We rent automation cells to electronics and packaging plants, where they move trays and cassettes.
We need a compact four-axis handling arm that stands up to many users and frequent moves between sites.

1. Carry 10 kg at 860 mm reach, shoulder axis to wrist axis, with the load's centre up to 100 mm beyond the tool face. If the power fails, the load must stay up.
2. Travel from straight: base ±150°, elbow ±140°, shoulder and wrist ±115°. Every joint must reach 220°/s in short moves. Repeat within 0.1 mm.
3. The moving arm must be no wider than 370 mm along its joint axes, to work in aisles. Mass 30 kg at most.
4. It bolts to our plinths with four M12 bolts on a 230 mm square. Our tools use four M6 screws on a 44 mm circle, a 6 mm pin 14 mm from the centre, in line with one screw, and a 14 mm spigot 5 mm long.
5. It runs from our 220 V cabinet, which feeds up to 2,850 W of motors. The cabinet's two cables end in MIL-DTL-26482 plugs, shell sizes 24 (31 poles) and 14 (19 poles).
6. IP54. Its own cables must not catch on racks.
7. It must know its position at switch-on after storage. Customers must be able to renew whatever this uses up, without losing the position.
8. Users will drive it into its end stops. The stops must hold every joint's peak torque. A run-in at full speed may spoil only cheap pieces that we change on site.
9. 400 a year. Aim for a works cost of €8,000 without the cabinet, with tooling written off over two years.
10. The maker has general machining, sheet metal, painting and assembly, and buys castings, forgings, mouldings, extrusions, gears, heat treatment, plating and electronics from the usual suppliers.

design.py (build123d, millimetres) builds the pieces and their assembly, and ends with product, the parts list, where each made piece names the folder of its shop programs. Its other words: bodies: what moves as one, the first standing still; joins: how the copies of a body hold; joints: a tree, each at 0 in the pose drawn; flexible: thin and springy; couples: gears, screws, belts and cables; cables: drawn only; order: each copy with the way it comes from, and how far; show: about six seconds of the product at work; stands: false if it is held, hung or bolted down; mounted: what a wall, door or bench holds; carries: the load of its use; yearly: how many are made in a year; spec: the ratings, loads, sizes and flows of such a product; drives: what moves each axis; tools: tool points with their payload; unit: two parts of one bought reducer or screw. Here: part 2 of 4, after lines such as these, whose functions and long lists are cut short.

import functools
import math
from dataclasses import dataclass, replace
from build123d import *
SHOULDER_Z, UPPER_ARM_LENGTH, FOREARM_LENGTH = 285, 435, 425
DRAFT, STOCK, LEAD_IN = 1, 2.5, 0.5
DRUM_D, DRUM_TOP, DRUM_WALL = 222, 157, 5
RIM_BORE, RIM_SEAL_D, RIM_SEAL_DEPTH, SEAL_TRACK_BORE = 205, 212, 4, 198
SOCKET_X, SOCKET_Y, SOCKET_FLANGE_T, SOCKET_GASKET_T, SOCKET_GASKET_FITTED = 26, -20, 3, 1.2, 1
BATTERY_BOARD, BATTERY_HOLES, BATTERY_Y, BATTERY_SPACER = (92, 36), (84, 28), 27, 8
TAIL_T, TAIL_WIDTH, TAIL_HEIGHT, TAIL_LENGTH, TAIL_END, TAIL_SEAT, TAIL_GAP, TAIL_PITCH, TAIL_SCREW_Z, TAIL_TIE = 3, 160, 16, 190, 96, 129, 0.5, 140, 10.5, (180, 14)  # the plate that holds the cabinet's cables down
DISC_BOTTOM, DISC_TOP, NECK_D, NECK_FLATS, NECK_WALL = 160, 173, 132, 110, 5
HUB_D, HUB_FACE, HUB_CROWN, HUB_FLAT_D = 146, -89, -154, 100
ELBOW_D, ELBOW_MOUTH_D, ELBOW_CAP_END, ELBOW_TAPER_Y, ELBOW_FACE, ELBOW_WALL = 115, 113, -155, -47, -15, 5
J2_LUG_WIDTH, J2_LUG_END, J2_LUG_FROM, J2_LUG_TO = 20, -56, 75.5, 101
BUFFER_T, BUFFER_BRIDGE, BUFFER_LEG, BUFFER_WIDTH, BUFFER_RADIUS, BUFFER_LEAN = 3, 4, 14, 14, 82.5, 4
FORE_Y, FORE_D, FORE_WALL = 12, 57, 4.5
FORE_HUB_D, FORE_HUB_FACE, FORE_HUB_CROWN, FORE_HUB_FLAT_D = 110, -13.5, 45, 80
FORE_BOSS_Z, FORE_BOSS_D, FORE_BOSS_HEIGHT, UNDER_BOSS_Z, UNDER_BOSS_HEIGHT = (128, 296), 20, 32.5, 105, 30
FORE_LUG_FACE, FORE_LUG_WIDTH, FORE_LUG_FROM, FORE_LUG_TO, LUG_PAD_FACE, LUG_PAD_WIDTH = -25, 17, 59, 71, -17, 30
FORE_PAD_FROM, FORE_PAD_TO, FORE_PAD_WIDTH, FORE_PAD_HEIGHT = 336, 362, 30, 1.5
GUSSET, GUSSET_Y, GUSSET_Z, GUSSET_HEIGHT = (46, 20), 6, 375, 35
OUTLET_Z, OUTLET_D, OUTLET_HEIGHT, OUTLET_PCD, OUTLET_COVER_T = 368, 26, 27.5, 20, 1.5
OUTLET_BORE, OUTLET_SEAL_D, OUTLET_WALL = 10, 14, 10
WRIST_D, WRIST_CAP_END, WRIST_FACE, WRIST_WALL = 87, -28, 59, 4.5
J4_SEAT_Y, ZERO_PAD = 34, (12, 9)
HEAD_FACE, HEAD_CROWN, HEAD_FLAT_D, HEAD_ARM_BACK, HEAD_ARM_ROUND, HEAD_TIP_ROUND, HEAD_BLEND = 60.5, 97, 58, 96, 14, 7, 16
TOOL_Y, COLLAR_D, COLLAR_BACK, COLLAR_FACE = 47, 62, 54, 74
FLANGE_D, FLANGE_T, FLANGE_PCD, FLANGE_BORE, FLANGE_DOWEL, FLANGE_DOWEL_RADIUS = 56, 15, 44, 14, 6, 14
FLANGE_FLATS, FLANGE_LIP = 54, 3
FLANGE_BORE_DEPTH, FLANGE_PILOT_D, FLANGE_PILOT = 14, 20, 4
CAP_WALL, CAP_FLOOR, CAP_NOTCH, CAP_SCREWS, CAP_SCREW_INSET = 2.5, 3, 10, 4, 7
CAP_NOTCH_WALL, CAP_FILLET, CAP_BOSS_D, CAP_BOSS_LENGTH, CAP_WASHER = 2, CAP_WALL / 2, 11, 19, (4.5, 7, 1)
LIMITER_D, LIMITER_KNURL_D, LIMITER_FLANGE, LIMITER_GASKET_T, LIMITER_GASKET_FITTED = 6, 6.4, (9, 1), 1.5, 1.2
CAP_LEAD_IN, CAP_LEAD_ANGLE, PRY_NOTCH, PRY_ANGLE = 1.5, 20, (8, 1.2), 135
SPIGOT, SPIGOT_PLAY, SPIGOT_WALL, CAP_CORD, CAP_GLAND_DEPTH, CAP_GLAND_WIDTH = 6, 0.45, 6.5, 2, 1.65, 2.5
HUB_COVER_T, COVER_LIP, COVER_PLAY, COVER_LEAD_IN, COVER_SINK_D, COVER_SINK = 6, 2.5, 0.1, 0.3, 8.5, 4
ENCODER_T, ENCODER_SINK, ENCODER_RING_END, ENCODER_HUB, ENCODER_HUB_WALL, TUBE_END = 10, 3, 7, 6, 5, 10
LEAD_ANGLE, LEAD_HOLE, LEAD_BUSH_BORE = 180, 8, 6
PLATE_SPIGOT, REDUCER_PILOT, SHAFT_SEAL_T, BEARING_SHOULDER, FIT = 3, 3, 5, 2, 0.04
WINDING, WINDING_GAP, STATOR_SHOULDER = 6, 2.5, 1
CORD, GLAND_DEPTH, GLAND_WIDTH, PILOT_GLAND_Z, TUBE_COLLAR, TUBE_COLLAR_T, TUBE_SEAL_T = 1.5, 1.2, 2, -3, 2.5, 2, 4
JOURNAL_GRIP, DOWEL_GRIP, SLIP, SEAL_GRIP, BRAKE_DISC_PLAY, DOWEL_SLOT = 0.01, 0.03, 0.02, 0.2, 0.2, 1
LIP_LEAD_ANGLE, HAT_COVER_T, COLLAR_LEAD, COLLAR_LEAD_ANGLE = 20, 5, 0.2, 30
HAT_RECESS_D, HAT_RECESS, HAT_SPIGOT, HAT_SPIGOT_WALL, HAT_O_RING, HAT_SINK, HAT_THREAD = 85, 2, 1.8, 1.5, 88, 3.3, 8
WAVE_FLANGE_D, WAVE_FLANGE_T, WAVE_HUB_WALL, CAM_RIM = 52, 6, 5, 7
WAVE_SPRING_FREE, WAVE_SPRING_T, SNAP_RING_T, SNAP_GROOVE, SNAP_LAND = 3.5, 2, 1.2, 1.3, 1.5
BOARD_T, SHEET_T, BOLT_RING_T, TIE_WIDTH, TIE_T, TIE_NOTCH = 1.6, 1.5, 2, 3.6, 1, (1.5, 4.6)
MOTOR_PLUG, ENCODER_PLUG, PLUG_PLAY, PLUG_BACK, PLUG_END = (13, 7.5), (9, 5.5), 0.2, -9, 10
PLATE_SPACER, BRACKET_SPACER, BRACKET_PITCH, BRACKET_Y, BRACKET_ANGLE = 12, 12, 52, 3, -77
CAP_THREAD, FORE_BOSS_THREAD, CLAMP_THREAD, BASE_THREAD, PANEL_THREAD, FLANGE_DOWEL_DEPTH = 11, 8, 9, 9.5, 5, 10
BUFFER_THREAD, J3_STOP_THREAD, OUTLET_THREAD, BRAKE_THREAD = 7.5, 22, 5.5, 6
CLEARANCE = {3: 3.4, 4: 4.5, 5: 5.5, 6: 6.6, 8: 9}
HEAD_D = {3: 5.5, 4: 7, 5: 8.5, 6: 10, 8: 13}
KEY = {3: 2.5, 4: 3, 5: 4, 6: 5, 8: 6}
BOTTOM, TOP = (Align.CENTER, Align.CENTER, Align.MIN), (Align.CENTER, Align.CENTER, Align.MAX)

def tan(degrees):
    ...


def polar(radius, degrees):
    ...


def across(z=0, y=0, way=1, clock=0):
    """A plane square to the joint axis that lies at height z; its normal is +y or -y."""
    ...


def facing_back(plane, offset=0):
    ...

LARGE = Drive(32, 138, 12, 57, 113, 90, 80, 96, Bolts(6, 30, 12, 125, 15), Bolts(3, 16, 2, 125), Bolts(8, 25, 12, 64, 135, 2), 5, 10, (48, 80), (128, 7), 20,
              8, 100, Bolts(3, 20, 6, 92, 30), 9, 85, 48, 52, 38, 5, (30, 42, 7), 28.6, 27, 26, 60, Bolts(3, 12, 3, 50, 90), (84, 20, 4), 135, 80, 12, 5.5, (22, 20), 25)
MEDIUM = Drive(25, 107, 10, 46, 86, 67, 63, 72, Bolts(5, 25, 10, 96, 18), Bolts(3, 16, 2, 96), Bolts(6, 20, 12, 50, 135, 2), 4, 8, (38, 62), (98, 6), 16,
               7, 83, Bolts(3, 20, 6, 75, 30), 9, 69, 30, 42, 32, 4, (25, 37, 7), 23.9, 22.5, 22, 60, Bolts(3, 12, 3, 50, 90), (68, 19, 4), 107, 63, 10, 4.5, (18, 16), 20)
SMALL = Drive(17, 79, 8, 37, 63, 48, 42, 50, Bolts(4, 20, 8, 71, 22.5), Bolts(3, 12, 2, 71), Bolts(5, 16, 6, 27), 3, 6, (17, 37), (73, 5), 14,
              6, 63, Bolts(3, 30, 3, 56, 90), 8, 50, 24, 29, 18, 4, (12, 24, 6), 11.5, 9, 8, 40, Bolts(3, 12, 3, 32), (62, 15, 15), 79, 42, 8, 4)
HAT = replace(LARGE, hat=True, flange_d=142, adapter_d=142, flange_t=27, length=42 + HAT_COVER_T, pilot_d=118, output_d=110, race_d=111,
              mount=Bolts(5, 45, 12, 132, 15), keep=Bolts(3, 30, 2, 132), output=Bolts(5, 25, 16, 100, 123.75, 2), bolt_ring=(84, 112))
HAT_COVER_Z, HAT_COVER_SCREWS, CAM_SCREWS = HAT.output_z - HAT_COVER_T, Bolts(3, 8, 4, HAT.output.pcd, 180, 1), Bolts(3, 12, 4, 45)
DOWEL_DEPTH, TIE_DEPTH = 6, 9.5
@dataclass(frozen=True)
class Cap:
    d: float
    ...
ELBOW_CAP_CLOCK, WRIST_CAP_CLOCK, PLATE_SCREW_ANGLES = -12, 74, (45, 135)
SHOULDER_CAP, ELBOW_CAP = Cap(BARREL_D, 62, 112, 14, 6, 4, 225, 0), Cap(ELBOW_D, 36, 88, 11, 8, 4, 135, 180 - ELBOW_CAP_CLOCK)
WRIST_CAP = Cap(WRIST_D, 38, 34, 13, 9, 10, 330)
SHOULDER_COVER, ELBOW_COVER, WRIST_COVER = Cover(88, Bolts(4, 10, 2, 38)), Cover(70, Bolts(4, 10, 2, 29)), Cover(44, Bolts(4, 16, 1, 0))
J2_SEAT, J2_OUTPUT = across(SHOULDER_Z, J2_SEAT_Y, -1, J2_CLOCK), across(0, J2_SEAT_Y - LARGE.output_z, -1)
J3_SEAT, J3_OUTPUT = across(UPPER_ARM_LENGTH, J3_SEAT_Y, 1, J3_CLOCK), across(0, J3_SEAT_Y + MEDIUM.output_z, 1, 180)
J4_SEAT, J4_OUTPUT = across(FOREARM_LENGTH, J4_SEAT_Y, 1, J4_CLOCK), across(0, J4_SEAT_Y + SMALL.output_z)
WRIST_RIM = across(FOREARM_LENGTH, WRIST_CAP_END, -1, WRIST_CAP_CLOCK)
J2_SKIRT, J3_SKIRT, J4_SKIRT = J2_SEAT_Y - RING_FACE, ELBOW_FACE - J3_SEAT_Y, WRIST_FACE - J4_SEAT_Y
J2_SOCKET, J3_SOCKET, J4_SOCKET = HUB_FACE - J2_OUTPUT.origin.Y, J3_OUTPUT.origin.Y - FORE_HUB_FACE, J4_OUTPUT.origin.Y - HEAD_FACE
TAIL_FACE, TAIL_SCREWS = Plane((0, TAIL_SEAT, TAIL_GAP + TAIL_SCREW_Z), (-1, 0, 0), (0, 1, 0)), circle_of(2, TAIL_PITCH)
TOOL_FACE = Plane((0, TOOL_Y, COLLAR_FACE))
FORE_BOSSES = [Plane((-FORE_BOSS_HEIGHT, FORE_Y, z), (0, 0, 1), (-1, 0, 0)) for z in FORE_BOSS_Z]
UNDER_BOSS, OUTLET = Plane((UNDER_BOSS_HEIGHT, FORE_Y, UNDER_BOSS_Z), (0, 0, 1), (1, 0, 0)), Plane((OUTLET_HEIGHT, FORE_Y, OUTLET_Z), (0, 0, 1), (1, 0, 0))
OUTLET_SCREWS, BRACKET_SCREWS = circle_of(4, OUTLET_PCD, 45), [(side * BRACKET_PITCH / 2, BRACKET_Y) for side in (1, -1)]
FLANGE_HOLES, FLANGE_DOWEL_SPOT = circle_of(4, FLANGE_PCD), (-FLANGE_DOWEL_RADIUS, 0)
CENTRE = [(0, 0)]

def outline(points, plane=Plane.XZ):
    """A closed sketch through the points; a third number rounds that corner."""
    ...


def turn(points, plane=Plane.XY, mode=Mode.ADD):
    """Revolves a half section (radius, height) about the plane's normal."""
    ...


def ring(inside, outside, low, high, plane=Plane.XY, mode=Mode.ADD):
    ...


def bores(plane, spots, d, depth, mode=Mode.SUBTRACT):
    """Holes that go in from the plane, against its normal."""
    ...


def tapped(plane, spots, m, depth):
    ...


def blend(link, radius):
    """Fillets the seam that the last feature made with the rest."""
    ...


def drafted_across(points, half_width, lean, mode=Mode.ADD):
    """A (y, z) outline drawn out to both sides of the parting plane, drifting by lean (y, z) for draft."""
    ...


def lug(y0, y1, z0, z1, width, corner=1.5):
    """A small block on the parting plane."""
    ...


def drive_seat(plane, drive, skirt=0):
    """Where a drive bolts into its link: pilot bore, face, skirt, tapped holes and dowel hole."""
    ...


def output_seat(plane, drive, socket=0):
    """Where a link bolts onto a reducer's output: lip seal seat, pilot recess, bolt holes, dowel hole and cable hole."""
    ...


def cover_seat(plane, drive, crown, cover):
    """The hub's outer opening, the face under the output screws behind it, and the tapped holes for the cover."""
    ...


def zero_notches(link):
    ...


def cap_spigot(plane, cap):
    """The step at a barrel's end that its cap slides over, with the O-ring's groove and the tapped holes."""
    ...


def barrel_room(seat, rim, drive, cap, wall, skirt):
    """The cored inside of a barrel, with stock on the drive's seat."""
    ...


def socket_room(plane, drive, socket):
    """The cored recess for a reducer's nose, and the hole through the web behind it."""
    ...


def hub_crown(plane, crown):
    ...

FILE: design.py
def buffer_section():
    """A U whose legs lie on the lug's two sides; their outer faces have draft."""
    half, outer = J2_LUG_WIDTH / 2, J2_LUG_WIDTH / 2 + BUFFER_T
    top = outer - (BUFFER_LEG + BUFFER_BRIDGE) * tan(DRAFT / 2)
    return [(-outer, -BUFFER_LEG), (-half, -BUFFER_LEG), (-half, 0), (half, 0), (half, -BUFFER_LEG), (outer, -BUFFER_LEG), (top, BUFFER_BRIDGE, 2), (-top, BUFFER_BRIDGE, 2)]


def buffer_side():
    """Its two open ends lean in from the tips of the legs, so that the mould's halves shut on a slope between the legs."""
    foot = BUFFER_WIDTH / 2
    top = foot - (BUFFER_LEG + BUFFER_BRIDGE) * tan(BUFFER_LEAN)
    return outline([(-foot, -BUFFER_LEG), (foot, -BUFFER_LEG), (top, BUFFER_BRIDGE), (-top, BUFFER_BRIDGE)], Plane.YZ)


def make_stop_buffer():
    with BuildPart() as buffer:
        extrude(outline(buffer_section()), BUFFER_WIDTH / 2, both=True)
        extrude(buffer_side(), J2_LUG_WIDTH, both=True, mode=Mode.INTERSECT)
        bores(Plane.XY.offset(BUFFER_BRIDGE), CENTRE, CLEARANCE[4], BUFFER_BRIDGE)
    return buffer.part


# ================================================================ Forearm
@functools.cache
def forearm_body():
    hub, barrel, tube = FORE_HUB_D / 2, WRIST_D / 2, FORE_D / 2
    with BuildPart() as body:
        turn([(0, FORE_HUB_FACE - 20), (hub, FORE_HUB_FACE - 20), (hub, FORE_HUB_CROWN - 16, 26), (FORE_HUB_FLAT_D / 2, FORE_HUB_CROWN, 8), (0, FORE_HUB_CROWN)], across())
        ring(0, WRIST_D, WRIST_CAP_END - SPIGOT, WRIST_FACE, across(FOREARM_LENGTH))
        with Locations((0, FORE_Y, 0)):
            Cylinder(tube, FOREARM_LENGTH, align=BOTTOM)
        blend(body, 10)
        lug(FORE_HUB_FACE - 3, FORE_HUB_FACE + ZERO_PAD[1], -ELBOW_MOUTH_D / 2, 5 - hub, ZERO_PAD[0])  # brings the hub's zero notch out to the elbow's rim
        ring(0, FORE_HUB_D + 6, -50, FORE_HUB_FACE, across(), Mode.SUBTRACT)
        drafted_across([(FORE_HUB_FACE, 0), (FORE_HUB_FACE, hub + 4), (FORE_HUB_FACE - 6, hub + 24), (-50, hub + 24), (-50, 0)], hub, (0, 1), Mode.SUBTRACT)
        lug(FORE_LUG_FACE, FORE_HUB_FACE + 3, FORE_LUG_FROM, FORE_LUG_TO, FORE_LUG_WIDTH)  # meets the elbow's stop screw
        lug(LUG_PAD_FACE, FORE_HUB_FACE + 6, FORE_LUG_FROM + 0.5, FORE_LUG_TO + 1, LUG_PAD_WIDTH)
        for boss in FORE_BOSSES + [UNDER_BOSS]:
            turn([(0, -20), (FORE_BOSS_D / 2 + 1, -20), (FORE_BOSS_D / 2, 0, 1.5), (0, 0)], boss)
            blend(body, 2 if boss is UNDER_BOSS else 3)
        lug(FORE_Y - tube - FORE_PAD_HEIGHT, FORE_Y - tube + 8, FORE_PAD_FROM, FORE_PAD_TO, FORE_PAD_WIDTH)  # pad for a tool-line fitting
        blend(body, 2)
        with BuildSketch(Plane((0, GUSSET_Y, GUSSET_Z), (0, 0, 1), (-1, 0, 0))):
            RectangleRounded(*GUSSET, 6)
        extrude(amount=GUSSET_HEIGHT, taper=2 * DRAFT)
        turn([(0, -20), (OUTLET_D / 2 + 1, -20), (OUTLET_D / 2, 2), (0, 2)], OUTLET)  # outlet for a tool's line
    return body.part


@functools.cache
def forearm_room():
    """The inside of the forearm"""
    crown, floor, inside = hub_crown(J3_OUTPUT, FORE_HUB_CROWN), MEDIUM.web + STOCK, FORE_HUB_D / 2 - FORE_WALL - 1
    lip, mouth = crown - HUB_COVER_T - COVER_LIP, MEDIUM.bolt_face_d / 2 - STOCK
    with BuildPart() as room:
        with Locations((0, FORE_Y, 20)):
            Cylinder(FORE_D / 2 - FORE_WALL, FOREARM_LENGTH - 20, align=BOTTOM)
        turn([(0, floor), (inside + 1, floor, 3), (inside + 2, -J3_SOCKET + 14), (inside + 9, -J3_SOCKET + 6), (inside + 30, -J3_SOCKET - 2), (0, -J3_SOCKET - 2)], J3_OUTPUT, Mode.SUBTRACT)
        turn([(0, floor), (inside, floor, 2), (inside - 4, crown - 16, 8), (ELBOW_COVER.d / 2 + 3, lip, 4), (mouth, lip), (mouth, crown), (0, crown)], J3_OUTPUT)
        socket_room(J3_OUTPUT, MEDIUM, J3_SOCKET)
        for boss in FORE_BOSSES:
            bores(boss, CENTRE, FORE_BOSS_D - 6, 14)
        bores(OUTLET, CENTRE, OUTLET_D, OUTLET_WALL)
        turn([(0, -SMALL.ring - 2), (WRIST_D / 2, -SMALL.ring - 2), (WRIST_D / 2 + 10, J4_SKIRT), (0, J4_SKIRT)], J4_SEAT, Mode.SUBTRACT)
        add(barrel_room(J4_SEAT, WRIST_RIM, SMALL, WRIST_CAP, WRIST_WALL, J4_SKIRT))
    return room.part


def make_forearm():
    with BuildPart() as arm:
        add(forearm_body())
        add(forearm_room(), mode=Mode.SUBTRACT)
        output_seat(J3_OUTPUT, MEDIUM, J3_SOCKET)
        cover_seat(J3_OUTPUT, MEDIUM, hub_crown(J3_OUTPUT, FORE_HUB_CROWN), ELBOW_COVER)
        drive_seat(J4_SEAT, SMALL, J4_SKIRT)
        cap_spigot(WRIST_RIM, WRIST_CAP)
        bores(WRIST_RIM.offset(SPIGOT), CENTRE, SMALL.can_d + 2, CAP_BOSS_LENGTH)  # room for the brake between the screw bosses
        for boss in FORE_BOSSES:
            tapped(boss, CENTRE, 5, FORE_BOSS_THREAD)  # for a cable clamp
        bores(OUTLET.offset(2), CENTRE, OUTLET_D + 4, 2)
        bores(OUTLET, CENTRE, OUTLET_BORE, OUTLET_WALL)
        bores(OUTLET, CENTRE, OUTLET_SEAL_D, GLAND_DEPTH)
        tapped(OUTLET, OUTLET_SCREWS, 3, OUTLET_THREAD)
        zero_notches("forearm")
    return arm.part


def make_outlet_cover():
    with BuildPart() as cover:
        ring(0, OUTLET_D, 0, OUTLET_COVER_T)
        bores(Plane.XY.offset(OUTLET_COVER_T), OUTLET_SCREWS, CLEARANCE[3], OUTLET_COVER_T)
    return cover.part


# ================================================================ Wrist head and tool flange
@functools.cache
def wrist_head_body():
    hub, collar, half = WRIST_D / 2, COLLAR_D / 2, COLLAR_D / 2 + 0.6  # draft on the arm and the collar's back
    with BuildPart() as block:
        with BuildSketch(Plane.XY.offset(COLLAR_FACE)):
            with Locations((0, TOOL_Y)):
                Circle(collar)
            Polygon((-collar, TOOL_Y), (collar, TOOL_Y), (half, HEAD_FACE), (-half, HEAD_FACE), align=None)
        extrude(amount=-COLLAR_FACE)
        split(bisect_by=Plane((0, TOOL_Y, COLLAR_BACK), (1, 0, 0), (0, tan(2 * DRAFT), 1)))
        fillet([e for e in block.faces().sort_by(Axis.Z)[0].edges() if e.center().Y < HEAD_FACE - 1], 3)
    with BuildPart() as arm:
        extrude(outline([(-half, HEAD_FACE), (half, HEAD_FACE), (half - 1, HEAD_ARM_BACK, HEAD_ARM_ROUND), (1 - half, HEAD_ARM_BACK, HEAD_ARM_ROUND)], Plane.XY), COLLAR_FACE, dir=(0, 0, 1))
        fillet([e for e in arm.faces().sort_by(Axis.Z)[-1].edges() if e.center().Y > HEAD_FACE + 1], HEAD_TIP_ROUND)
    with BuildPart() as body:
        turn([(0, HEAD_FACE), (hub, HEAD_FACE), (hub - 0.6, HEAD_CROWN - 12, 12), (HEAD_FLAT_D / 2, HEAD_CROWN, 10), (0, HEAD_CROWN)], across())
        add(arm.part)
        fillet([e for e in body.edges(Select.NEW) if e.center().Y > HEAD_FACE + 0.5], HEAD_BLEND)
        add(block.part)
    return body.part


def make_wrist_head():
    with BuildPart() as head:
        add(wrist_head_body())
        output_seat(J4_OUTPUT, SMALL, J4_SOCKET)
        cover_seat(J4_OUTPUT, SMALL, hub_crown(J4_OUTPUT, HEAD_CROWN), WRIST_COVER)
        bores(TOOL_FACE, CENTRE, FLANGE_PILOT_D, FLANGE_PILOT + 1)
        bores(TOOL_FACE, CENTRE, 8, COLLAR_FACE - COLLAR_BACK + 1)  # right through the collar's drafted back
        bores(TOOL_FACE, [FLANGE_DOWEL_SPOT], FLANGE_DOWEL - DOWEL_GRIP, FLANGE_DOWEL_DEPTH)
        zero_notches("wrist head")
    return head.part


def tool_flange_section():
    rim, pilot, bore, hole = FLANGE_D / 2, (FLANGE_PILOT_D - FIT) / 2, FLANGE_BORE / 2, CLEARANCE[8] / 2
    return [(hole, -FLANGE_PILOT), (pilot - LEAD_IN, -FLANGE_PILOT), (pilot, LEAD_IN - FLANGE_PILOT), (pilot, 0), (rim - LEAD_IN, 0), (rim, LEAD_IN), (rim, FLANGE_T - 1), (rim - 1, FLANGE_T),
            (bore + LEAD_IN, FLANGE_T), (bore, FLANGE_T - LEAD_IN), (bore, FLANGE_T - FLANGE_BORE_DEPTH), (hole, FLANGE_T - FLANGE_BORE_DEPTH)]


def make_tool_flange():
    """Four M6 holes, a 6 H7 dowel hole and a 14 H7 centring bore for the tool."""
    with BuildPart() as flange:
        turn(tool_flange_section())
        bores(Plane.XY.offset(FLANGE_T), FLANGE_HOLES, 6, FLANGE_T)
        bores(Plane.XY.offset(FLANGE_T), [FLANGE_DOWEL_SPOT], FLANGE_DOWEL, FLANGE_T)
        with Locations(*[(0, side * (FLANGE_FLATS / 2 + 5), FLANGE_LIP) for side in (1, -1)]):
            Box(FLANGE_D, 10, FLANGE_T, align=BOTTOM, mode=Mode.SUBTRACT)
    return flange.part


# ================================================================ Caps and hub covers
def cap_dome(cap, inset=0):
    r, slope = cap.d / 2 - inset, math.atan2(cap.crown, (cap.d - cap.flat_d) / 2)
    knee = cap.height - cap.crown - inset * math.tan(math.pi / 4 - slope / 2)
    return [(0, 0), (r, 0), (r - knee * tan(DRAFT * 0.6), knee, cap.edge - inset), (cap.flat_d / 2 - inset * math.tan(slope / 2), cap.height - inset, cap.flat_edge - inset), (0, cap.height - inset)]


def cap_notches(cap, z, width):
    with BuildPart() as notches:
        with BuildSketch(Plane.XY.offset(z)):
            with PolarLocations(cap.d / 2 - CAP_SCREW_INSET + 10, CAP_SCREWS):
                SlotCenterToCenter(20, width)
        extrude(amount=cap.height, taper=-DRAFT * 0.6)
    return notches.part


def cap_outside(cap):
    with BuildPart() as dome:
        turn(cap_dome(cap))
        add(cap_notches(cap, SPIGOT + CAP_FLOOR, CAP_NOTCH), mode=Mode.SUBTRACT)
    return dome.part


def cap_inside(cap):
    with BuildPart() as room:
        dome = cap_dome(cap, CAP_WALL)
        turn(dome)
        split(bisect_by=Plane.XY.offset(SPIGOT))
        add(cap_notches(cap, SPIGOT, CAP_NOTCH + 2 * CAP_NOTCH_WALL), mode=Mode.SUBTRACT)
        fillet([e for e in room.edges(Select.NEW) if e.center().Z > SPIGOT + 0.1], CAP_FILLET)  # where the notches' walls meet the dome
        skirt = dome[1][0]
        turn([(0, 0), (skirt, 0), (skirt - SPIGOT * tan(DRAFT * 0.6), SPIGOT), (0, SPIGOT)])
        mouth = cap.d / 2 - CAP_WALL + CAP_LEAD_IN * tan(CAP_LEAD_ANGLE)
        turn([(0, 0), (mouth, 0), (mouth - 2 * CAP_LEAD_IN * tan(CAP_LEAD_ANGLE), 2 * CAP_LEAD_IN), (0, 2 * CAP_LEAD_IN)])  # leads in over the greased O-ring
        with PolarLocations(cap.d / 2 - CAP_WALL, 1, PRY_ANGLE):  # notch to lever the cap off
            Box(3 * CAP_WALL, *PRY_NOTCH, align=BOTTOM)
    return room.part


def barrel_cap(cap):
    with BuildPart() as shell:
        add(cap_outside(cap))
        add(cap_inside(cap), mode=Mode.SUBTRACT)
        bores(Plane.XY.offset(SPIGOT + CAP_FLOOR), cap.spots, LIMITER_D - FIT, CAP_FLOOR)
    return shell.part


def make_shoulder_cap():
    return barrel_cap(SHOULDER_CAP)


def make_elbow_cap():
    return barrel_cap(ELBOW_CAP)


def make_wrist_cap():
    return barrel_cap(WRIST_CAP)


def hub_cover_section(cover):
    """The step round its inner face holds an O-ring, which it squeezes against the seat."""
    r, land, step = (cover.d - COVER_PLAY) / 2, cover.gland_d / 2, GLAND_DEPTH - HUB_COVER_T
    return [(0, -HUB_COVER_T), (land, -HUB_COVER_T), (land, step), (r, step), (r, 0), (0, 0)]


def hub_cover(cover):
    with BuildPart() as disc:
        turn(hub_cover_section(cover))
        bores(Plane.XY, cover.screws.spots, CLEARANCE[cover.screws.m], HUB_COVER_T)
        bores(Plane.XY, cover.screws.spots, COVER_SINK_D, COVER_SINK)
    return disc.part


def make_shoulder_hub_cover():
    return hub_cover(SHOULDER_COVER)


def make_elbow_hub_cover():
    return hub_cover(ELBOW_COVER)


def make_wrist_hub_cover():
    return hub_cover(WRIST_COVER)


# ================================================================ Made parts of the drives
def motor_housing_section(d):
    """Outside from the rear to the reducer's face, then inside from the rear to the reducer's face."""
    can, seat, flange, stator, bearing, seal, c = d.can_d / 2, (d.seat_d - FIT) / 2, d.adapter_d / 2, d.stator_d / 2, d.bearing[1] / 2, d.bearing[0] / 2 + 5, LEAD_IN
    shoulder, wall = d.stator_front - WINDING, d.bearing_front - d.bearing[2]
    outside = [(can - c, d.can_end), (can, d.can_end + c), (can, -7), (seat, -6), (seat, 0), (flange - c, 0), (flange, c), (flange, d.adapter_t - c), (flange - c, d.adapter_t)]
    rear = [(stator + c, d.can_end), (stator, d.can_end + c), (stator, shoulder), (stator - STATOR_SHOULDER, shoulder), (stator - STATOR_SHOULDER, wall),
            (bearing + c, wall), (bearing, wall + c), (bearing, d.spring_seat), (bearing - 2, d.spring_seat)]
    front = [(bearing - 2, d.recess - SHAFT_SEAL_T), (seal, d.recess - SHAFT_SEAL_T), (seal, d.recess - c), (seal + c, d.recess), (d.pilot_d / 2, d.recess), (d.pilot_d / 2, d.adapter_t - c), (d.pilot_d / 2 + c, d.adapter_t)]
    return outside, rear, front


def pilot_gland_d(d):
    return d.seat_d - 2 * GLAND_DEPTH


def motor_housing(d):
    outside, rear, front = motor_housing_section(d)
    face = Plane.XY.offset(d.adapter_t)
    with BuildPart() as housing:
        turn(outside + (rear + front)[::-1])
        ring(pilot_gland_d(d), d.seat_d, PILOT_GLAND_Z - GLAND_WIDTH / 2, PILOT_GLAND_Z + GLAND_WIDTH / 2, mode=Mode.SUBTRACT)
        bores(face, d.mount.spots, CLEARANCE[d.mount.m], d.adapter_t)
        bores(face, d.keep.spots, d.keep.m, d.adapter_t)
        bores(face, [d.mount_dowel], d.mount_dowel_d + SLIP, d.adapter_t)
        tapped(facing_back(Plane.XY, d.can_end), [(x, -y) for x, y in d.tie.spots], d.tie.m, TIE_DEPTH)
    return housing.part


def bearing_plate_section(d):
    """Outside and inside, each from the motor's side to the brake's. The brake's pilot holds the fixed bearing against the shoulder."""
    rim, spigot, bearing, top, c = d.can_d / 2, (d.stator_d - FIT) / 2, d.bearing[1] / 2, d.plate_front, LEAD_IN
    outside = [(spigot - c, top), (spigot, top - c), (spigot, d.can_end), (rim, d.can_end), (rim, d.brake_front)]
    inside = [(bearing - 2, top), (bearing - 2, top - BEARING_SHOULDER), (bearing, top - BEARING_SHOULDER), (bearing, d.brake_front + c), (bearing + c, d.brake_front)]
    return outside, inside


def bearing_plate(d):
    outside, inside = bearing_plate_section(d)
    with BuildPart() as plate:
        turn(outside + inside[::-1])
        bores(Plane.XY.offset(d.can_end), d.tie.spots, CLEARANCE[d.tie.m], d.plate_t)
        bores(Plane.XY.offset(d.plate_front), [polar(d.lead_radius, -LEAD_ANGLE)], LEAD_HOLE, d.plate_t + PLATE_SPIGOT)
    return plate.part


def motor_shaft_section(d, stock=0):
    """The outside, from the encoder's end to the wave generator's; stock is left on the two k5 journals for grinding."""
    end, ring_z, tip, c = d.brake_back - ENCODER_RING_END, d.brake_back - ENCODER_RING_END + ENCODER_HUB, d.shaft_tip, LEAD_IN
    seat, tail, journal, rotor = (d.encoder_seat - FIT) / 2, (d.tail_d - FIT) / 2, (d.bearing[0] + JOURNAL_GRIP) / 2 + stock, (d.rotor_bore - FIT) / 2
    rear, front, stack = d.bearing_rear + d.bearing[2], d.bearing_front - d.bearing[2], d.stator_front - WINDING
    step, land = d.bearing[0] / 2 + 1.5, d.bearing_rear - SNAP_GROOVE - SNAP_LAND
    return [(seat - 0.3, end), (seat, end + 0.3), (seat, ring_z), (tail, ring_z), (tail, land - 1), (journal, land + 2 * stock), (journal, rear), (step, rear),
            (step, rear + 8), (rotor - c, rear + 8), (rotor, rear + 8 + c), (rotor, stack), (rotor + 2, stack), (rotor + 2, stack + 3), (step, stack + 3), (step, front),
            (journal, front), (journal, d.wave_back - 1.5 - 2 * stock), (tail, d.wave_back - 0.5), (tail, tip - c), (tail - c, tip)]


def shaft_flats(d):
    """From and to: the flats that drive the brake disc, and those that drive the wave generator."""
    return (d.brake_back - ENCODER_RING_END, d.brake_front - 1), (d.wave_back, d.shaft_tip)


def motor_shaft(d):
    outside, bore = motor_shaft_section(d), (d.tube[0] + 1) / 2 if d.tube else 0
    with BuildPart() as shaft:
        turn([(bore, outside[0][1]), *outside, (bore, outside[-1][1])])
        ring(d.groove_d, d.bearing[0] + 1, d.bearing_rear - SNAP_GROOVE, d.bearing_rear, mode=Mode.SUBTRACT)
        for low, high in shaft_flats(d):
            with Locations(*[(0, side * ((d.flats - FIT) / 2 + 5), low) for side in (1, -1)]):
                Box(d.tail_d, 10, high - low, align=BOTTOM, mode=Mode.SUBTRACT)
    return shaft.part


def tube_collar_d(d):
    return d.track_d + 2 * TUBE_COLLAR


def cable_tube_section(d, stock=0):
    """The outside, from the encoder's end to the output's. The collar is pressed flush into an H7 recess of the reducer's output, onto its O-ring, and its chrome adds to the grip.
    The barrel passes the seal without touching it, and a ramp opens the lip onto its track, which is ground under size for hard chrome."""
    r, end, tip, under = d.tube[0] / 2, d.brake_back - TUBE_END, d.output_z + d.web, d.output_z - TUBE_COLLAR_T
    barrel, track, collar = r - 0.1, (d.track_d - FIT) / 2, (tube_collar_d(d) + JOURNAL_GRIP) / 2
    ramp = [(radius, d.tube_seal_z + (radius - track) / tan(LIP_LEAD_ANGLE)) for radius in (barrel, track + stock)]
    lead = [(collar - COLLAR_LEAD, under), (collar + stock, under + (COLLAR_LEAD + stock) / tan(COLLAR_LEAD_ANGLE))]
    return [(r - 0.4, end), (barrel, end + 1), *ramp, (track + stock, under), *lead, (collar + stock, d.output_z), (r, d.output_z), (r, tip)]

def cable_tube(d):
    outside, bore = cable_tube_section(d), d.tube[1] / 2
    with BuildPart() as tube:
        turn([(bore, outside[0][1]), *outside, (bore, outside[-1][1])])
    return tube.part


def make_motor_housing_32():
    return motor_housing(LARGE)


def make_motor_housing_32_hat():
    return motor_housing(HAT)


def make_motor_housing_25():
    return motor_housing(MEDIUM)


def make_motor_housing_17():
    return motor_housing(SMALL)


def make_bearing_plate_32():
    return bearing_plate(LARGE)


def make_bearing_plate_25():
    return bearing_plate(MEDIUM)


def make_bearing_plate_17():
    return bearing_plate(SMALL)


def make_motor_shaft_32():
    return motor_shaft(LARGE)


def make_motor_shaft_25():
    return motor_shaft(MEDIUM)


def make_motor_shaft_17():
    return motor_shaft(SMALL)


def make_cable_tube_32():
    return cable_tube(LARGE)


def make_cable_tube_32_hat():
    return cable_tube(HAT)


def make_cable_tube_25():
    return cable_tube(MEDIUM)


# ================================================================ Sheet metal that holds the harness
@dataclass(frozen=True)
class Tab:
    """A tab bent square to its sheet, with an inside radius of one thickness. Its outer face lies at y and looks along way; heights run from the sheet's far side."""
    x: float
    y: float
    way: int
    up: int
    width: float
    height: float
    cuts: tuple  # windows and notches: offset along x, height, width, length
    t: float = SHEET_T

    @property
    def root(self):
        return self.y - 2 * self.t * self.way

    def z(self, height):
        return height if self.up > 0 else self.t - height


def tie_tab(y, way, up, width, tie):
    """A tab with a notch in each edge for a cable tie at that height."""
    deep, long = TIE_NOTCH
    return Tab(0, y, way, up, width + 2 * deep, tie + long / 2 + 2, tuple((side * (width / 2 + deep), tie, 2 * deep, long) for side in (1, -1)))


def tab_necks(tabs, length):
    """The flat strips that lead up to the bends."""
    for tab in tabs:
        with Locations((tab.x, tab.root - tab.way * length / 2)):
            Rectangle(tab.width, length)


def bent_sheet(foot, tabs):
    with BuildPart() as sheet:
        extrude(foot, tabs[0].t, dir=(0, 0, 1))
        for tab in tabs:
            inner, start = tab.y - tab.way * tab.t, tab.root - tab.way
            section = [(start, tab.z(0)), (tab.y, tab.z(0), 2 * tab.t), (tab.y, tab.z(tab.height)), (inner, tab.z(tab.height)), (inner, tab.z(tab.t), tab.t), (start, tab.z(tab.t))]
            extrude(outline(section, Plane.YZ.offset(tab.x)), tab.width / 2, both=True)
            for x, height, width, length in tab.cuts:
                with Locations((tab.x + x, (tab.y + inner) / 2, tab.z(height))):
                    Box(width, tab.t, length, mode=Mode.SUBTRACT)
    return sheet.part


def window(plug):
    return plug[0] + PLUG_PLAY, plug[1] + PLUG_PLAY


# Each bundle at its tie: its width along the tab, and its height above it.
BUNDLES = {"J1": (20, 9), "J2": (9, 8), "J3": (8, 4.5), "elbow": (16, 4.5), "J1 output": (9, 20), "J2 output": (9, 9), "J3 output": (8, 4.5)}
AXIS_TIE_Z = 6.5


@dataclass(frozen=True)
class PlugPlate:
    """Parts the harness at a barrel's end. One bundle comes from +y along an inward tab; the next starts at the plugs and is tied on the joint's axis."""
    cap: Cap
    near: float  # its edge toward the axis
    edge: float  # the face that the coming bundle lies on
    tie: float
    coming: str
    going: str
    motor_plugs: dict
    encoder_plugs: dict

    @property
    def screws(self):
        return [polar(self.cap.d / 2 - CAP_SCREW_INSET, angle) for angle in PLATE_SCREW_ANGLES]

    @property
    def tabs(self):
        wide, high = BUNDLES[self.going]
        return [tie_tab(high / 2, -1, 1, wide, AXIS_TIE_Z), tie_tab(self.edge + SHEET_T, 1, -1, BUNDLES[self.coming][0], self.tie)]


SHOULDER_COLUMNS, SHOULDER_ROWS = {"J1": 24, "J2": -24, "J3": -8, "J4": 8}, (36, 46)
SHOULDER_PLATE = PlugPlate(SHOULDER_CAP, 28, 54.5, 45, "J1", "J2", *[{name: (x, y) for name, x in SHOULDER_COLUMNS.items()} for y in SHOULDER_ROWS])
ELBOW_ROW = 30
ELBOW_PLATE = PlugPlate(ELBOW_CAP, 23, 40.5, 35, "elbow", "J3", *[{"J3": (x, ELBOW_ROW), "J4": (-x, ELBOW_ROW)} for x in (8, 22)])


def plug_plate_foot(plate):
    (x, y), (tongue, far) = plate.screws[0], plate.tabs
    with BuildSketch() as foot:
        with Locations((0, (plate.near + far.root - 1.5) / 2)):
            RectangleRounded(2 * x - 8, far.root - 1.5 - plate.near, 3)
        for side in (1, -1):
            with Locations((side * (x - 4), y - 4)):
                SlotCenterToCenter(8 * math.sqrt(2), 8, side * 45)
        tab_necks([tongue], plate.near)
        tab_necks([far], 3)
        with Locations(*plate.screws):
            Circle(CLEARANCE[4] / 2, mode=Mode.SUBTRACT)
        for plug, spots in ((MOTOR_PLUG, plate.motor_plugs), (ENCODER_PLUG, plate.encoder_plugs)):
            with Locations(*spots.values()):
                Rectangle(*window(plug), mode=Mode.SUBTRACT)
    return foot.sketch


def make_shoulder_plug_plate():
    return bent_sheet(plug_plate_foot(SHOULDER_PLATE), SHOULDER_PLATE.tabs)


def make_elbow_plug_plate():
    return bent_sheet(plug_plate_foot(ELBOW_PLATE), ELBOW_PLATE.tabs)


BRACKET_MOTOR_X, BRACKET_ENCODER_X, BRACKET_PLUG_Z, BRACKET_TIE, BRACKET_WIDTH = -6, 8, 9, 6.5, 9
BRACKET_TABS = [Tab(0, -6, -1, 1, 31, BRACKET_PLUG_Z + 6, ((BRACKET_MOTOR_X, BRACKET_PLUG_Z, *window(MOTOR_PLUG)), (BRACKET_ENCODER_X, BRACKET_PLUG_Z, *window(ENCODER_PLUG)))),
                tie_tab(31, 1, -1, BUNDLES["J3"][0], BRACKET_TIE)]


def bracket_foot():
    with BuildSketch() as foot:
        with Locations((0, BRACKET_Y)):
            SlotCenterToCenter(BRACKET_PITCH, BRACKET_WIDTH)
        tab_necks(BRACKET_TABS[:1], 3)
        tab_necks(BRACKET_TABS[1:], BRACKET_TABS[1].root)
        with Locations(*BRACKET_SCREWS):
            Circle(CLEARANCE[3] / 2, mode=Mode.SUBTRACT)
    return foot.sketch


def make_plug_bracket():
    """A bridge over the wrist's encoder, with an upright tab for two sockets and one to tie their cables to."""
    return bent_sheet(bracket_foot(), BRACKET_TABS)


def make_cable_plate():
    """Screwed to the back of the foot. The cabinet's two cables are tied to its far end, where the elbow passes over them."""
    tab, (along, beside) = Tab(0, 0, -1, 1, TAIL_WIDTH, TAIL_HEIGHT, (), TAIL_T), TAIL_TIE
    half, end, near = TAIL_WIDTH / 2, TAIL_END / 2, tab.root
    foot = outline([(-half, near), (half, near), (half, near + 10), (end, TAIL_LENGTH, 10), (-end, TAIL_LENGTH, 10), (-half, near + 10)], Plane.XY)
    sheet = bent_sheet(foot, [tab])
    with BuildPart() as plate:
        add(sheet)
        bores(across(TAIL_SCREW_Z, TAIL_T), TAIL_SCREWS, CLEARANCE[4], TAIL_T)
        with Locations(*[(side * SOCKET_X + way * beside, along, 0) for side in (1, -1) for way in (1, -1)]):
            Box(3, 9, TAIL_T, align=BOTTOM, mode=Mode.SUBTRACT)
    return plate.part


RING_CLOCK, RING_SLOT = 90, 2
RING_TABS = {**dict.fromkeys((HAT, LARGE), (-10, 11.5, 20.5)), MEDIUM: (-5, 10, 18)}  # its y, and the heights that the tie goes round


def ring_tab(d):
    """Stands beside the harness; the tie goes through its slot and over its top."""
    (inside, outside), (y, low, high) = d.bolt_ring, RING_TABS[d]
    end = math.floor(math.sqrt((outside / 2) ** 2 - (y - 3 * BOLT_RING_T) ** 2))
    return Tab((inside / 2 + end) / 2, y, 1, 1, end - inside / 2, high, ((0, low - RING_SLOT / 2, TIE_NOTCH[1], RING_SLOT),), BOLT_RING_T)


def bolt_ring_foot(d):
    """The harness leaves along +x of the ring."""
    inside, outside = d.bolt_ring
    with BuildSketch() as foot:
        Circle(outside / 2)
        Circle(inside / 2, mode=Mode.SUBTRACT)
        if d.tube:
            tab, gap_end = ring_tab(d), d.output.first - RING_CLOCK - 180 / d.output.count + 2
            Polygon((0, 0), (0, tab.root - 1), (outside, tab.root - 1), polar(1.5 * outside, gap_end), align=None, mode=Mode.SUBTRACT)
            tab_necks([tab], 2)
        with Locations(*[Rot(0, 0, -RING_CLOCK) * Pos(*spot) for spot in d.output.spots]):
            Circle(CLEARANCE[d.output.m] / 2, mode=Mode.SUBTRACT)
    return foot.sketch


def make_bolt_ring_32():
    """Spreads the output screws' load on the casting, and holds the harness on the driven side."""
    return bent_sheet(bolt_ring_foot(LARGE), [ring_tab(LARGE)])


def make_bolt_ring_32_hat():
    return bent_sheet(bolt_ring_foot(HAT), [ring_tab(HAT)])


def make_bolt_ring_25():
    return bent_sheet(bolt_ring_foot(MEDIUM), [ring_tab(MEDIUM)])


def make_bolt_ring_17():
    with BuildPart() as washer:
        extrude(bolt_ring_foot(SMALL), BOLT_RING_T, dir=(0, 0, 1))
    return washer.part


def turned(points):
    with BuildPart() as part:
        turn(points)
    return part.part


@functools.cache
def make_screw(m, length):
    """ISO 4762."""
    r, head = m / 2, HEAD_D[m] / 2
    with BuildPart() as screw:
        turn([(0, -length), (r - 0.12 * m, -length), (r, 0.12 * m - length), (r, 0), (head, 0), (head, 0.9 * m), (0.9 * head, m), (0, m)])
        with BuildSketch(Plane.XY.offset(m)):
            RegularPolygon(KEY[m] / 2, 6, major_radius=False)
        extrude(amount=-0.55 * m, mode=Mode.SUBTRACT)
    return screw.part


@functools.cache
def make_button_screw(m, length):
    """ISO 7380."""
    r, head, high = m / 2, 0.95 * m, 0.55 * m
    with BuildPart() as screw:
        turn([(0, -length), (r - 0.12 * m, -length), (r, 0.12 * m - length), (r, 0), (head, 0), (head, 0.15 * high), (0.9 * head, 0.4 * high), (0.41 * head, high), (0, high)])
        with BuildSketch(Plane.XY.offset(high)):
            RegularPolygon(0.31 * m, 6, major_radius=False)
        extrude(amount=-0.6 * high, mode=Mode.SUBTRACT)
    return screw.part


def make_dowel(d, length):
    """ISO 2338."""
    return turned([(0, 0), (0.4 * d, 0), (d / 2, 0.1 * d), (d / 2, length - 0.1 * d), (0.4 * d, length), (0, length)])


def make_o_ring(bore, cord):
    with BuildPart() as o_ring:
        Torus((bore + cord) / 2, cord / 2)
    return o_ring.part


SPACER_FLATS = {3: 5, 4: 7}
SPACERS = {  # thread, length, stud, depth of the tapped end
    "Board spacer": (3, BATTERY_SPACER, 4, 6), "Bracket spacer": (3, BRACKET_SPACER, 4, 6), "Plate spacer": (4, PLATE_SPACER, 8, 10),
    "Shoulder cover post": (4, hub_crown(J2_OUTPUT, HUB_CROWN) - HUB_COVER_T - LARGE.web, 7, 10),
    "Elbow cover post": (4, hub_crown(J3_OUTPUT, FORE_HUB_CROWN) - HUB_COVER_T - MEDIUM.web, 7, 10),
}


def make_spacer(m, length, stud, depth):
    with BuildPart() as spacer:
        with BuildSketch():
            RegularPolygon(SPACER_FLATS[m] / 2, 6, major_radius=False, rotation=30)
        extrude(amount=length)
        bores(Plane.XY, CENTRE, m, stud, Mode.ADD)
        bores(Plane.XY.offset(length), CENTRE, m, depth)
    return spacer.part


def ball_track(bore, outside, width, play=0, mode=Mode.ADD):
    with Locations((0, 0, width / 2)):
        Torus(bore / 2 + 0.18 * (outside - bore), 0.5 + play, mode=mode)


def make_inner_ring(bore, outside, width):
    with BuildPart() as race:
        ring(bore, bore + 0.32 * (outside - bore), 0, width)
        ball_track(bore, outside, width, 0.05, Mode.SUBTRACT)
    return race.part


def make_outer_ring(bore, outside, width):
    inside, r = (bore + 0.36 * (outside - bore)) / 2, outside / 2
    with BuildPart() as race:
        turn([(inside, 0), (r - 0.3, 0), (r, 0.3), (r, width - 0.3), (r - 0.3, width), (inside, width)])
        ball_track(bore, outside, width)
    return race.part


def make_sleeve(inside, outside, length):
    with BuildPart() as sleeve:
        ring(inside, outside, 0, length)
    return sleeve.part


def make_limiter():
    """Its flange holds a cap down through a gasket. It is drawn at the root of its knurl, whose crests are melted into the plastic"""
    bore, body, (flange, thick), neck = CLEARANCE[4] / 2, LIMITER_D / 2, LIMITER_FLANGE, CAP_FLOOR + LIMITER_GASKET_FITTED
    return turned([(bore, 0), (body - 0.3, 0), (body, 0.3), (body, neck), (flange / 2, neck), (flange / 2, neck + thick), (bore, neck + thick)])


def make_stop_sleeve(bore, outside, length):
    return make_sleeve(bore - SEAL_GRIP, outside, length)


def make_wave_spring(outside):
    return make_sleeve(outside - 5, outside - 0.4, WAVE_SPRING_T)


def make_snap_ring(d):
    with BuildPart() as clip:
        ring(d.groove_d, d.bearing[0] + 3, 0, SNAP_RING_T)
        Box(d.bearing[0], 2, SNAP_RING_T, align=(Align.MIN, Align.CENTER, Align.MIN), mode=Mode.SUBTRACT)
    return clip.part


def make_lip_seal(shaft, outside, width):
    """A rotary shaft seal whose open side faces +z; the lip is drawn 0.15 into its shaft, and the rubber jacket 0.1 into its seat."""
    r, o = shaft / 2, (outside + SEAL_GRIP) / 2
    return turned([(r + 0.6, 0), (o - 0.4, 0), (o, 0.6), (o, width), (o - 1, width), (o - 1, 1.2), (r + 1.5, 1.2), (r + 1, width - 0.6), (r + 0.3, width - 0.6), (r - 0.15, width - 1.4), (r + 0.6, 1.5)])


def make_lead_bush(d):
    """Lines the bearing plate's hole for the motor's lead."""
    bore, r, length = LEAD_BUSH_BORE / 2, LEAD_HOLE / 2, d.plate_t + PLATE_SPIGOT
    return turned([(bore, -length), (r - LEAD_IN, -length), (r + 0.1, LEAD_IN - length), (r + 0.1, 0), (r + 1, 0), (r + 1, 1), (bore, 1)])


def make_tube_bush(d):
    """Rounds off an end of a cable tube; it is slit, and goes in after the harness."""
    bore, r, rim = d.tube[1] / 2 - 0.8, (d.tube[1] + SEAL_GRIP) / 2, d.tube[0] / 2 - 0.2
    with BuildPart() as bush:
        turn([(bore, -5), (r - 0.4, -5), (r, -4), (r, 0), (rim, 0), (rim, 1.5), (bore, 1.5, 1.2)])
        Box(d.tube[0], 0.3, 12, align=(Align.MIN, Align.CENTER, Align.CENTER), mode=Mode.SUBTRACT)
    return bush.part


def make_bonded_seal(bore, outside, thickness):
    r, bead = bore / 2, bore / 2 + 0.6
    return turned([(r, -0.15), (bead, -0.15), (bead + 0.1, 0), (outside / 2, 0), (outside / 2, thickness), (bead + 0.1, thickness), (bead, thickness + 0.15), (r, thickness + 0.15)])


def make_base_seal():
    """A face seal in the drum's rim; its lip shows in the gap and is drawn 0.8 into the shoulder's disc."""
    o, top = (RIM_SEAL_D + SEAL_GRIP) / 2, DISC_BOTTOM - DRUM_TOP + RIM_SEAL_DEPTH + 0.8
    return turned([(RIM_BORE / 2, 0), (o, 0), (o, RIM_SEAL_DEPTH + 0.3), (o + 1.5, top - 1), (o + 1.5, top), (o, top), (o - 2, RIM_SEAL_DEPTH + 0.5), (RIM_BORE / 2, RIM_SEAL_DEPTH)])


def race_z(d):
    """Middle and half height of the reducer's crossed-roller race."""
    return d.adapter_t + d.flange_t / 2 + 1 if d.hat else d.output_z - 4 - d.cam_t * 0.7, d.cam_t * 0.35


def reducer_o_ring(d):
    return d.pilot_d + 2


def cup_case_section(d):
    """Circular spline and the outer ring of the crossed-roller bearing, with the lead-in for the joint's seal on its nose."""
    bore, seat, pilot, flange, nose, (race, half) = d.spline_d / 2 + 0.05, d.race_d / 2 + 0.05, (d.pilot_d - FIT) / 2, d.flange_d / 2, d.nose_d / 2, race_z(d)
    back, front, lead = d.adapter_t, d.output_z - REDUCER_PILOT - 1, d.nose_lead / 2
    return [(bore, back - REDUCER_PILOT), (pilot, back - REDUCER_PILOT), (pilot, back), (flange, back), (flange, d.flange_z), (nose, d.flange_z), (nose, front - lead / tan(LIP_LEAD_ANGLE), 2), (nose - lead, front),
            (seat, front), (seat, race + half), (seat + half, race), (seat, race - half), (seat, race - 2 * half - 0.5), (bore, race - 2 * half - 0.5)]


def hat_case_section(d):
    """Flexspline with its brim, and the outer ring of the crossed-roller bearing."""
    spline, seat, pilot, flange, (race, half) = d.spline_d / 2, d.race_d / 2 + 0.05, (d.pilot_d - FIT) / 2, d.flange_d / 2, race_z(d)
    back, mouth = d.adapter_t, d.cam_back + d.cam_t
    return [(spline - 1, back), (pilot - 3, back), (pilot - 3, back - REDUCER_PILOT), (pilot, back - REDUCER_PILOT), (pilot, back), (flange, back), (flange, d.flange_z),
            (seat, d.flange_z), (seat, race + half), (seat + half, race), (seat, race - half), (seat, back + 1), (spline, back + 1, 1.5), (spline, mouth), (spline - 1, mouth)]


def make_reducer_case(d):
    back, face, groove = d.adapter_t, Plane.XY.offset(d.flange_z), reducer_o_ring(d) + CORD
    with BuildPart() as case:
        turn(hat_case_section(d) if d.hat else cup_case_section(d))
        ring(groove - GLAND_WIDTH, groove + GLAND_WIDTH, back, back + GLAND_DEPTH, mode=Mode.SUBTRACT)
        bores(face, d.mount.spots, CLEARANCE[d.mount.m], d.flange_t)
        bores(face, d.keep.spots, CLEARANCE[d.keep.m], d.flange_t)
        if d.keep_sink:
            bores(face, d.keep.spots, HEAD_D[d.keep.m] + 0.5, d.keep_sink)
    return case.part


def output_thread(d):
    return d.output.length - d.web - BOLT_RING_T + 3


def cup_output_section(d, r, bore):
    """Flexspline cup and the inner ring of the crossed-roller bearing."""
    (race, half), track, floor, front = race_z(d), d.race_d / 2, d.output_z - output_thread(d) - 4, d.output_z - REDUCER_PILOT - 1
    return [(bore, floor), (r - 1, floor, 1.5), (r - 1, d.wave_back), (r, d.wave_back), (r, race - 2 * half), (track, race - 2 * half), (track, race - half), (track + half, race), (track, race + half), (track, front), (r, front)]


def hat_cover_section(d, r, bore):
    """The boss that holds the cable tube, and the spigot that centres the cover on the circular spline."""
    back, end, spigot, inside = HAT_COVER_Z, HAT_COVER_Z - HAT_SPIGOT, (HAT_RECESS_D - FIT) / 2, HAT_RECESS_D / 2 - HAT_SPIGOT_WALL
    return [(bore, back - 2), (bore + 8, back - 2), (bore + 8, back), (inside, back), (inside, end), (spigot - LEAD_IN, end), (spigot, end + LEAD_IN), (spigot, back), (r, back)]


def output_body(d, section):
    """What the driven link is bolted against: its pilot, the slot for its dowel and the recess for the cable tube."""
    r, bore, face = (d.output_d - FIT) / 2, (d.track_d + SLIP) / 2 if d.tube else 0, Plane.XY.offset(d.output_z)
    turn([*section(d, r, bore), (r, d.output_z - LEAD_IN), (r - LEAD_IN, d.output_z), (bore, d.output_z)])
    with BuildSketch(face) as slot:  # the pilot centres the link, so the dowel's hole is a radial slot that only clocks it
        with Locations(d.output_dowel):
            SlotCenterToCenter(DOWEL_SLOT, d.dowel + SLIP, math.degrees(math.atan2(*d.output_dowel[::-1])))
    extrude(slot.sketch, -DOWEL_DEPTH - 1, mode=Mode.SUBTRACT)
    if d.tube:
        bores(face, CENTRE, tube_collar_d(d), TUBE_COLLAR_T + GLAND_DEPTH)


def make_reducer_output(d):
    with BuildPart() as output:
        output_body(d, cup_output_section)
        bores(Plane.XY.offset(d.output_z), d.output.spots, d.output.m, output_thread(d))
    return output.part


def make_hat_output(d):
    """The circular spline and the inner ring of the crossed-roller bearing, with the seat for the cover."""
    (race, half), track, teeth, r, back = race_z(d), d.race_d / 2, d.spline_d / 2 + 0.05, (d.output_d - FIT) / 2, d.adapter_t + 4
    face, groove = Plane.XY.offset(HAT_COVER_Z), HAT_O_RING + CORD
    with BuildPart() as output:
        turn([(teeth, HAT_COVER_Z), (teeth, d.flange_z), (teeth + 2, d.flange_z), (teeth + 2, back), (track, back), (track, race - half), (track + half, race), (track, race + half),
              (track, d.flange_z), (r, d.flange_z), (r, HAT_COVER_Z)])
        bores(face, CENTRE, HAT_RECESS_D, HAT_RECESS)
        ring(groove - GLAND_WIDTH, groove + GLAND_WIDTH, HAT_COVER_Z - GLAND_DEPTH, HAT_COVER_Z, mode=Mode.SUBTRACT)
        bores(face, d.output.spots, d.output.m, output_thread(d) - HAT_COVER_T)
        bores(face, HAT_COVER_SCREWS.spots, HAT_COVER_SCREWS.m, HAT_THREAD)
        bores(face, [d.output_dowel], d.dowel + DOWEL_SLOT, HAT_RECESS)  # clears the dowel's tip
    return output.part


def make_hat_cover(d):
    """Three sunk screws keep it on; the link's screws pass through it and clamp it."""
    face, keep = Plane.XY.offset(d.output_z), HAT_COVER_SCREWS
    with BuildPart() as cover:
        output_body(d, hat_cover_section)
        bores(face, d.output.spots, CLEARANCE[d.output.m], HAT_COVER_T)
        bores(face, keep.spots, CLEARANCE[keep.m], HAT_COVER_T)
        bores(face, keep.spots, HEAD_D[keep.m] + 0.5, HAT_SINK)
    return cover.part


def flatted_bore(d, low, high, play=0):
    with BuildSketch(Plane.XY.offset(low)) as hole:
        Circle((d.tail_d + play) / 2)
        Rectangle(d.tail_d + 1, d.flats + play, mode=Mode.INTERSECT)
    extrude(hole.sketch, high - low, mode=Mode.SUBTRACT)


def set_screw_planes(d):
    """The outer ends of the two set screws that lock the wave generator on the shaft's flats."""
    return [Plane((0, side * ((d.flats - FIT) / 2 + 5), d.wave_front + 2), (1, 0, 0), (0, side, 0)) for side in (1, -1)]


def make_set_screw():
    """ISO 4026 M3 x 5."""
    with BuildPart() as screw:
        turn([(0, -5), (1, -5), (1.5, -4.5), (1.5, 0), (0, 0)])
        with BuildSketch():
            RegularPolygon(0.75, 6, major_radius=False)
        extrude(amount=-2, mode=Mode.SUBTRACT)
    return screw.part


def wave_hub(d):
    """Radius and front end of the wave generator's hub."""
    return d.flats / 2 + WAVE_HUB_WALL, d.tube_seal_z + TUBE_SEAL_T if d.tube else d.shaft_tip + 1


def cam_web(d):
    return min(d.cam_back + d.cam_t, wave_hub(d)[1]) - 2


def cam_section(d):
    """The oval cam and its bearing, from the back of the rim to the hub; drawn round"""
    r, front, hub, web = d.spline_d / 2 - 1.1, d.cam_back + d.cam_t, wave_hub(d)[0], cam_web(d)
    return [(r, d.cam_back), (r, front), (r - CAM_RIM, front), (r - CAM_RIM, web), (hub, web)]


def wave_hub_bores(d):
    """For the shaft, the set screws and the tube's seal."""
    tip = wave_hub(d)[1]
    flatted_bore(d, d.wave_back, tip)
    for plane in set_screw_planes(d):
        bores(plane.offset(0.5), CENTRE, 3, 6)
    if d.tube:
        bores(Plane.XY.offset(tip), CENTRE, d.track_d + 8, TUBE_SEAL_T)


def make_wave_generator(d):
    hub, tip = wave_hub(d)
    with BuildPart() as wave:
        turn([(0, d.wave_back), *cam_section(d), (hub, tip), (0, tip)])
        wave_hub_bores(d)
    return wave.part


def make_hat_wave_hub(d):
    """It reaches through the flexspline, and carries the cam on a spigot and a flange."""
    (hub, tip), flange, under = wave_hub(d), WAVE_FLANGE_D / 2, d.cam_back - WAVE_FLANGE_T
    spigot = hub - SLIP / 2
    with BuildPart() as stem:
        turn([(0, d.wave_back), (hub, d.wave_back), (hub, under), (flange, under), (flange, d.cam_back), (spigot, d.cam_back), (spigot, tip - LEAD_IN), (spigot - LEAD_IN, tip), (0, tip)])
        wave_hub_bores(d)
        bores(Plane.XY.offset(d.cam_back), CAM_SCREWS.spots, CAM_SCREWS.m, WAVE_FLANGE_T)
    return stem.part


def make_hat_cam(d):
    hub = wave_hub(d)[0]
    with BuildPart() as cam:
        turn([(hub, d.cam_back + LEAD_IN), (hub + LEAD_IN, d.cam_back), *cam_section(d)])
        bores(Plane.XY.offset(cam_web(d)), CAM_SCREWS.spots, CLEARANCE[CAM_SCREWS.m], d.cam_t)
    return cam.part


def make_stator(d):
    """Its end turns are potted, and stand WINDING_GAP clear of the housing and the bearing plate."""
    r, bore, front, back = (d.stator_d - FIT) / 2, d.rotor_d / 2 + 0.5, d.stator_front, d.stator_front - d.stator_length
    turns = d.stator_d / 2 - STATOR_SHOULDER - WINDING_GAP
    return turned([(bore + 1, back, 2), (turns, back, 1), (turns, back + WINDING), (r, back + WINDING), (r, front - WINDING), (turns, front - WINDING), (turns, front, 1), (bore + 1, front, 2),
                   (bore + 1, front - WINDING), (bore, front - WINDING), (bore, back + WINDING), (bore + 1, back + WINDING)])


def make_rotor(d):
    with BuildPart() as rotor:
        ring(d.rotor_bore, d.rotor_d, d.stator_front - d.stator_length + WINDING + 1, d.stator_front - WINDING)
    return rotor.part


def brake_back_holes(d):
    """For the encoder, and at the wrist for the plug bracket; seen from behind."""
    return d.encoder.spots + ([] if d.tube else [tuple((Rot(0, 0, BRACKET_ANGLE) * Pos(*spot)).position)[:2] for spot in BRACKET_SCREWS])


def make_brake(d):
    """Coil, springs, armature and counter plate, round a slot for the disc; its pilot bears on the fixed bearing's outer ring."""
    body, flange, pilot, bore, nose = d.brake[0] / 2, d.can_d / 2, (d.bearing[1] - FIT) / 2, d.tail_d / 2 + 1.5, d.bearing_rear
    outside = [(flange, d.brake_front - d.brake[2]), (body, d.brake_front - d.brake[2])] if body < flange else []
    with BuildPart() as brake:
        turn([(bore, d.brake_front), (pilot - 2, d.brake_front), (pilot - 2, nose), (pilot - 0.3, nose), (pilot, nose - 0.3), (pilot, d.brake_front), (flange, d.brake_front), *outside, (body, d.brake_back), (bore, d.brake_back)])
        ring(0, 2 * d.lead_radius - 9, d.brake_front - 6.1, d.brake_front - 1.9, mode=Mode.SUBTRACT)
        bores(Plane.XY.offset(d.brake_front), d.tie.spots, CLEARANCE[d.tie.m], d.brake[2])
        bores(facing_back(Plane.XY, d.brake_back), brake_back_holes(d), 3, BRAKE_THREAD)
        with BuildSketch(Plane.XY.offset(d.brake_front)):  # channel for the motor's lead
            with PolarLocations(d.lead_radius + 15, 1, -LEAD_ANGLE):
                SlotCenterToCenter(30, LEAD_HOLE)
        extrude(amount=-d.brake[1], mode=Mode.SUBTRACT)
    return brake.part


def make_brake_disc(d):
    """It floats on the shaft's flats, so that it centres itself between armature and counter plate."""
    with BuildPart() as disc:
        ring(0, 2 * d.lead_radius - 10, d.brake_front - 6, d.brake_front - 2)
        flatted_bore(d, d.brake_front - 6, d.brake_front - 2, BRAKE_DISC_PLAY)
    return disc.part


def encoder_screw_planes(d):
    """The outer ends of the two set screws in the encoder's hub."""
    r, z = (d.encoder_seat - FIT) / 2 + ENCODER_HUB_WALL, d.brake_back - ENCODER_RING_END + ENCODER_HUB / 2 + 0.5
    return [Plane((*polar(r, angle), z), (0, 0, 1), (*polar(1, angle), 0)) for angle in (30, 150)]


def encoder_disc_d(d):
    return d.encoder_seat + 2 * ENCODER_HUB_WALL + 5


def make_encoder_ring(d):
    """The printed target disc on its hub."""
    end = d.brake_back - ENCODER_RING_END
    with BuildPart() as target:
        ring(d.encoder_seat, d.encoder_seat + 2 * ENCODER_HUB_WALL, end, end + ENCODER_HUB)
        ring(d.encoder_seat, encoder_disc_d(d), end, end + 1)
        for plane in encoder_screw_planes(d):
            bores(plane.offset(0.5), CENTRE, 3, ENCODER_HUB_WALL + 1)
    return target.part


def make_encoder_case(d):
    """Coils and electronics in a closed cup, with a lead of its own."""
    r, room, depth, bore = d.encoder_d / 2, encoder_disc_d(d) / 2 + 0.5, ENCODER_RING_END + 0.5, d.tube[0] / 2 + 1 if d.tube else 0
    with BuildPart() as case:
        turn([(room, 0), (r, 0), (r, ENCODER_T - LEAD_IN), (r - LEAD_IN, ENCODER_T), (bore, ENCODER_T), (bore, depth), (room, depth)])
        bores(Plane.XY.offset(ENCODER_T), d.encoder.spots, CLEARANCE[3], ENCODER_T)
        bores(Plane.XY.offset(ENCODER_T), d.encoder.spots, HEAD_D[3] + 0.5, ENCODER_SINK)
    return case.part


PLUG_MOUTH, PLUG_NOSE = 4, 6


def make_snap_socket(wide, high):
    """Snaps into a window from behind, with its mouth toward +z; it is slim enough to be drawn through the cable tubes."""
    with BuildPart() as socket:
        with Locations((0, 0, PLUG_BACK)):
            Box(wide, high, PLUG_MOUTH - PLUG_BACK, align=BOTTOM)
        Box(wide + 1.6, high, 1, align=TOP)
        for side in (1, -1):
            extrude(outline([(side * wide / 2, SHEET_T), (side * (wide / 2 + 0.5), SHEET_T), (side * wide / 2, PLUG_MOUTH - 0.2)]), 1.5, both=True)
        with Locations((0, 0, PLUG_MOUTH)):
            Box(wide - 2, high - 2, PLUG_NOSE, align=TOP, mode=Mode.SUBTRACT)
        with Locations((2, high / 2 - 1, PLUG_MOUTH)):  # keyway
            Box(1.5, 1, PLUG_NOSE, align=TOP, mode=Mode.SUBTRACT)
    return socket.part
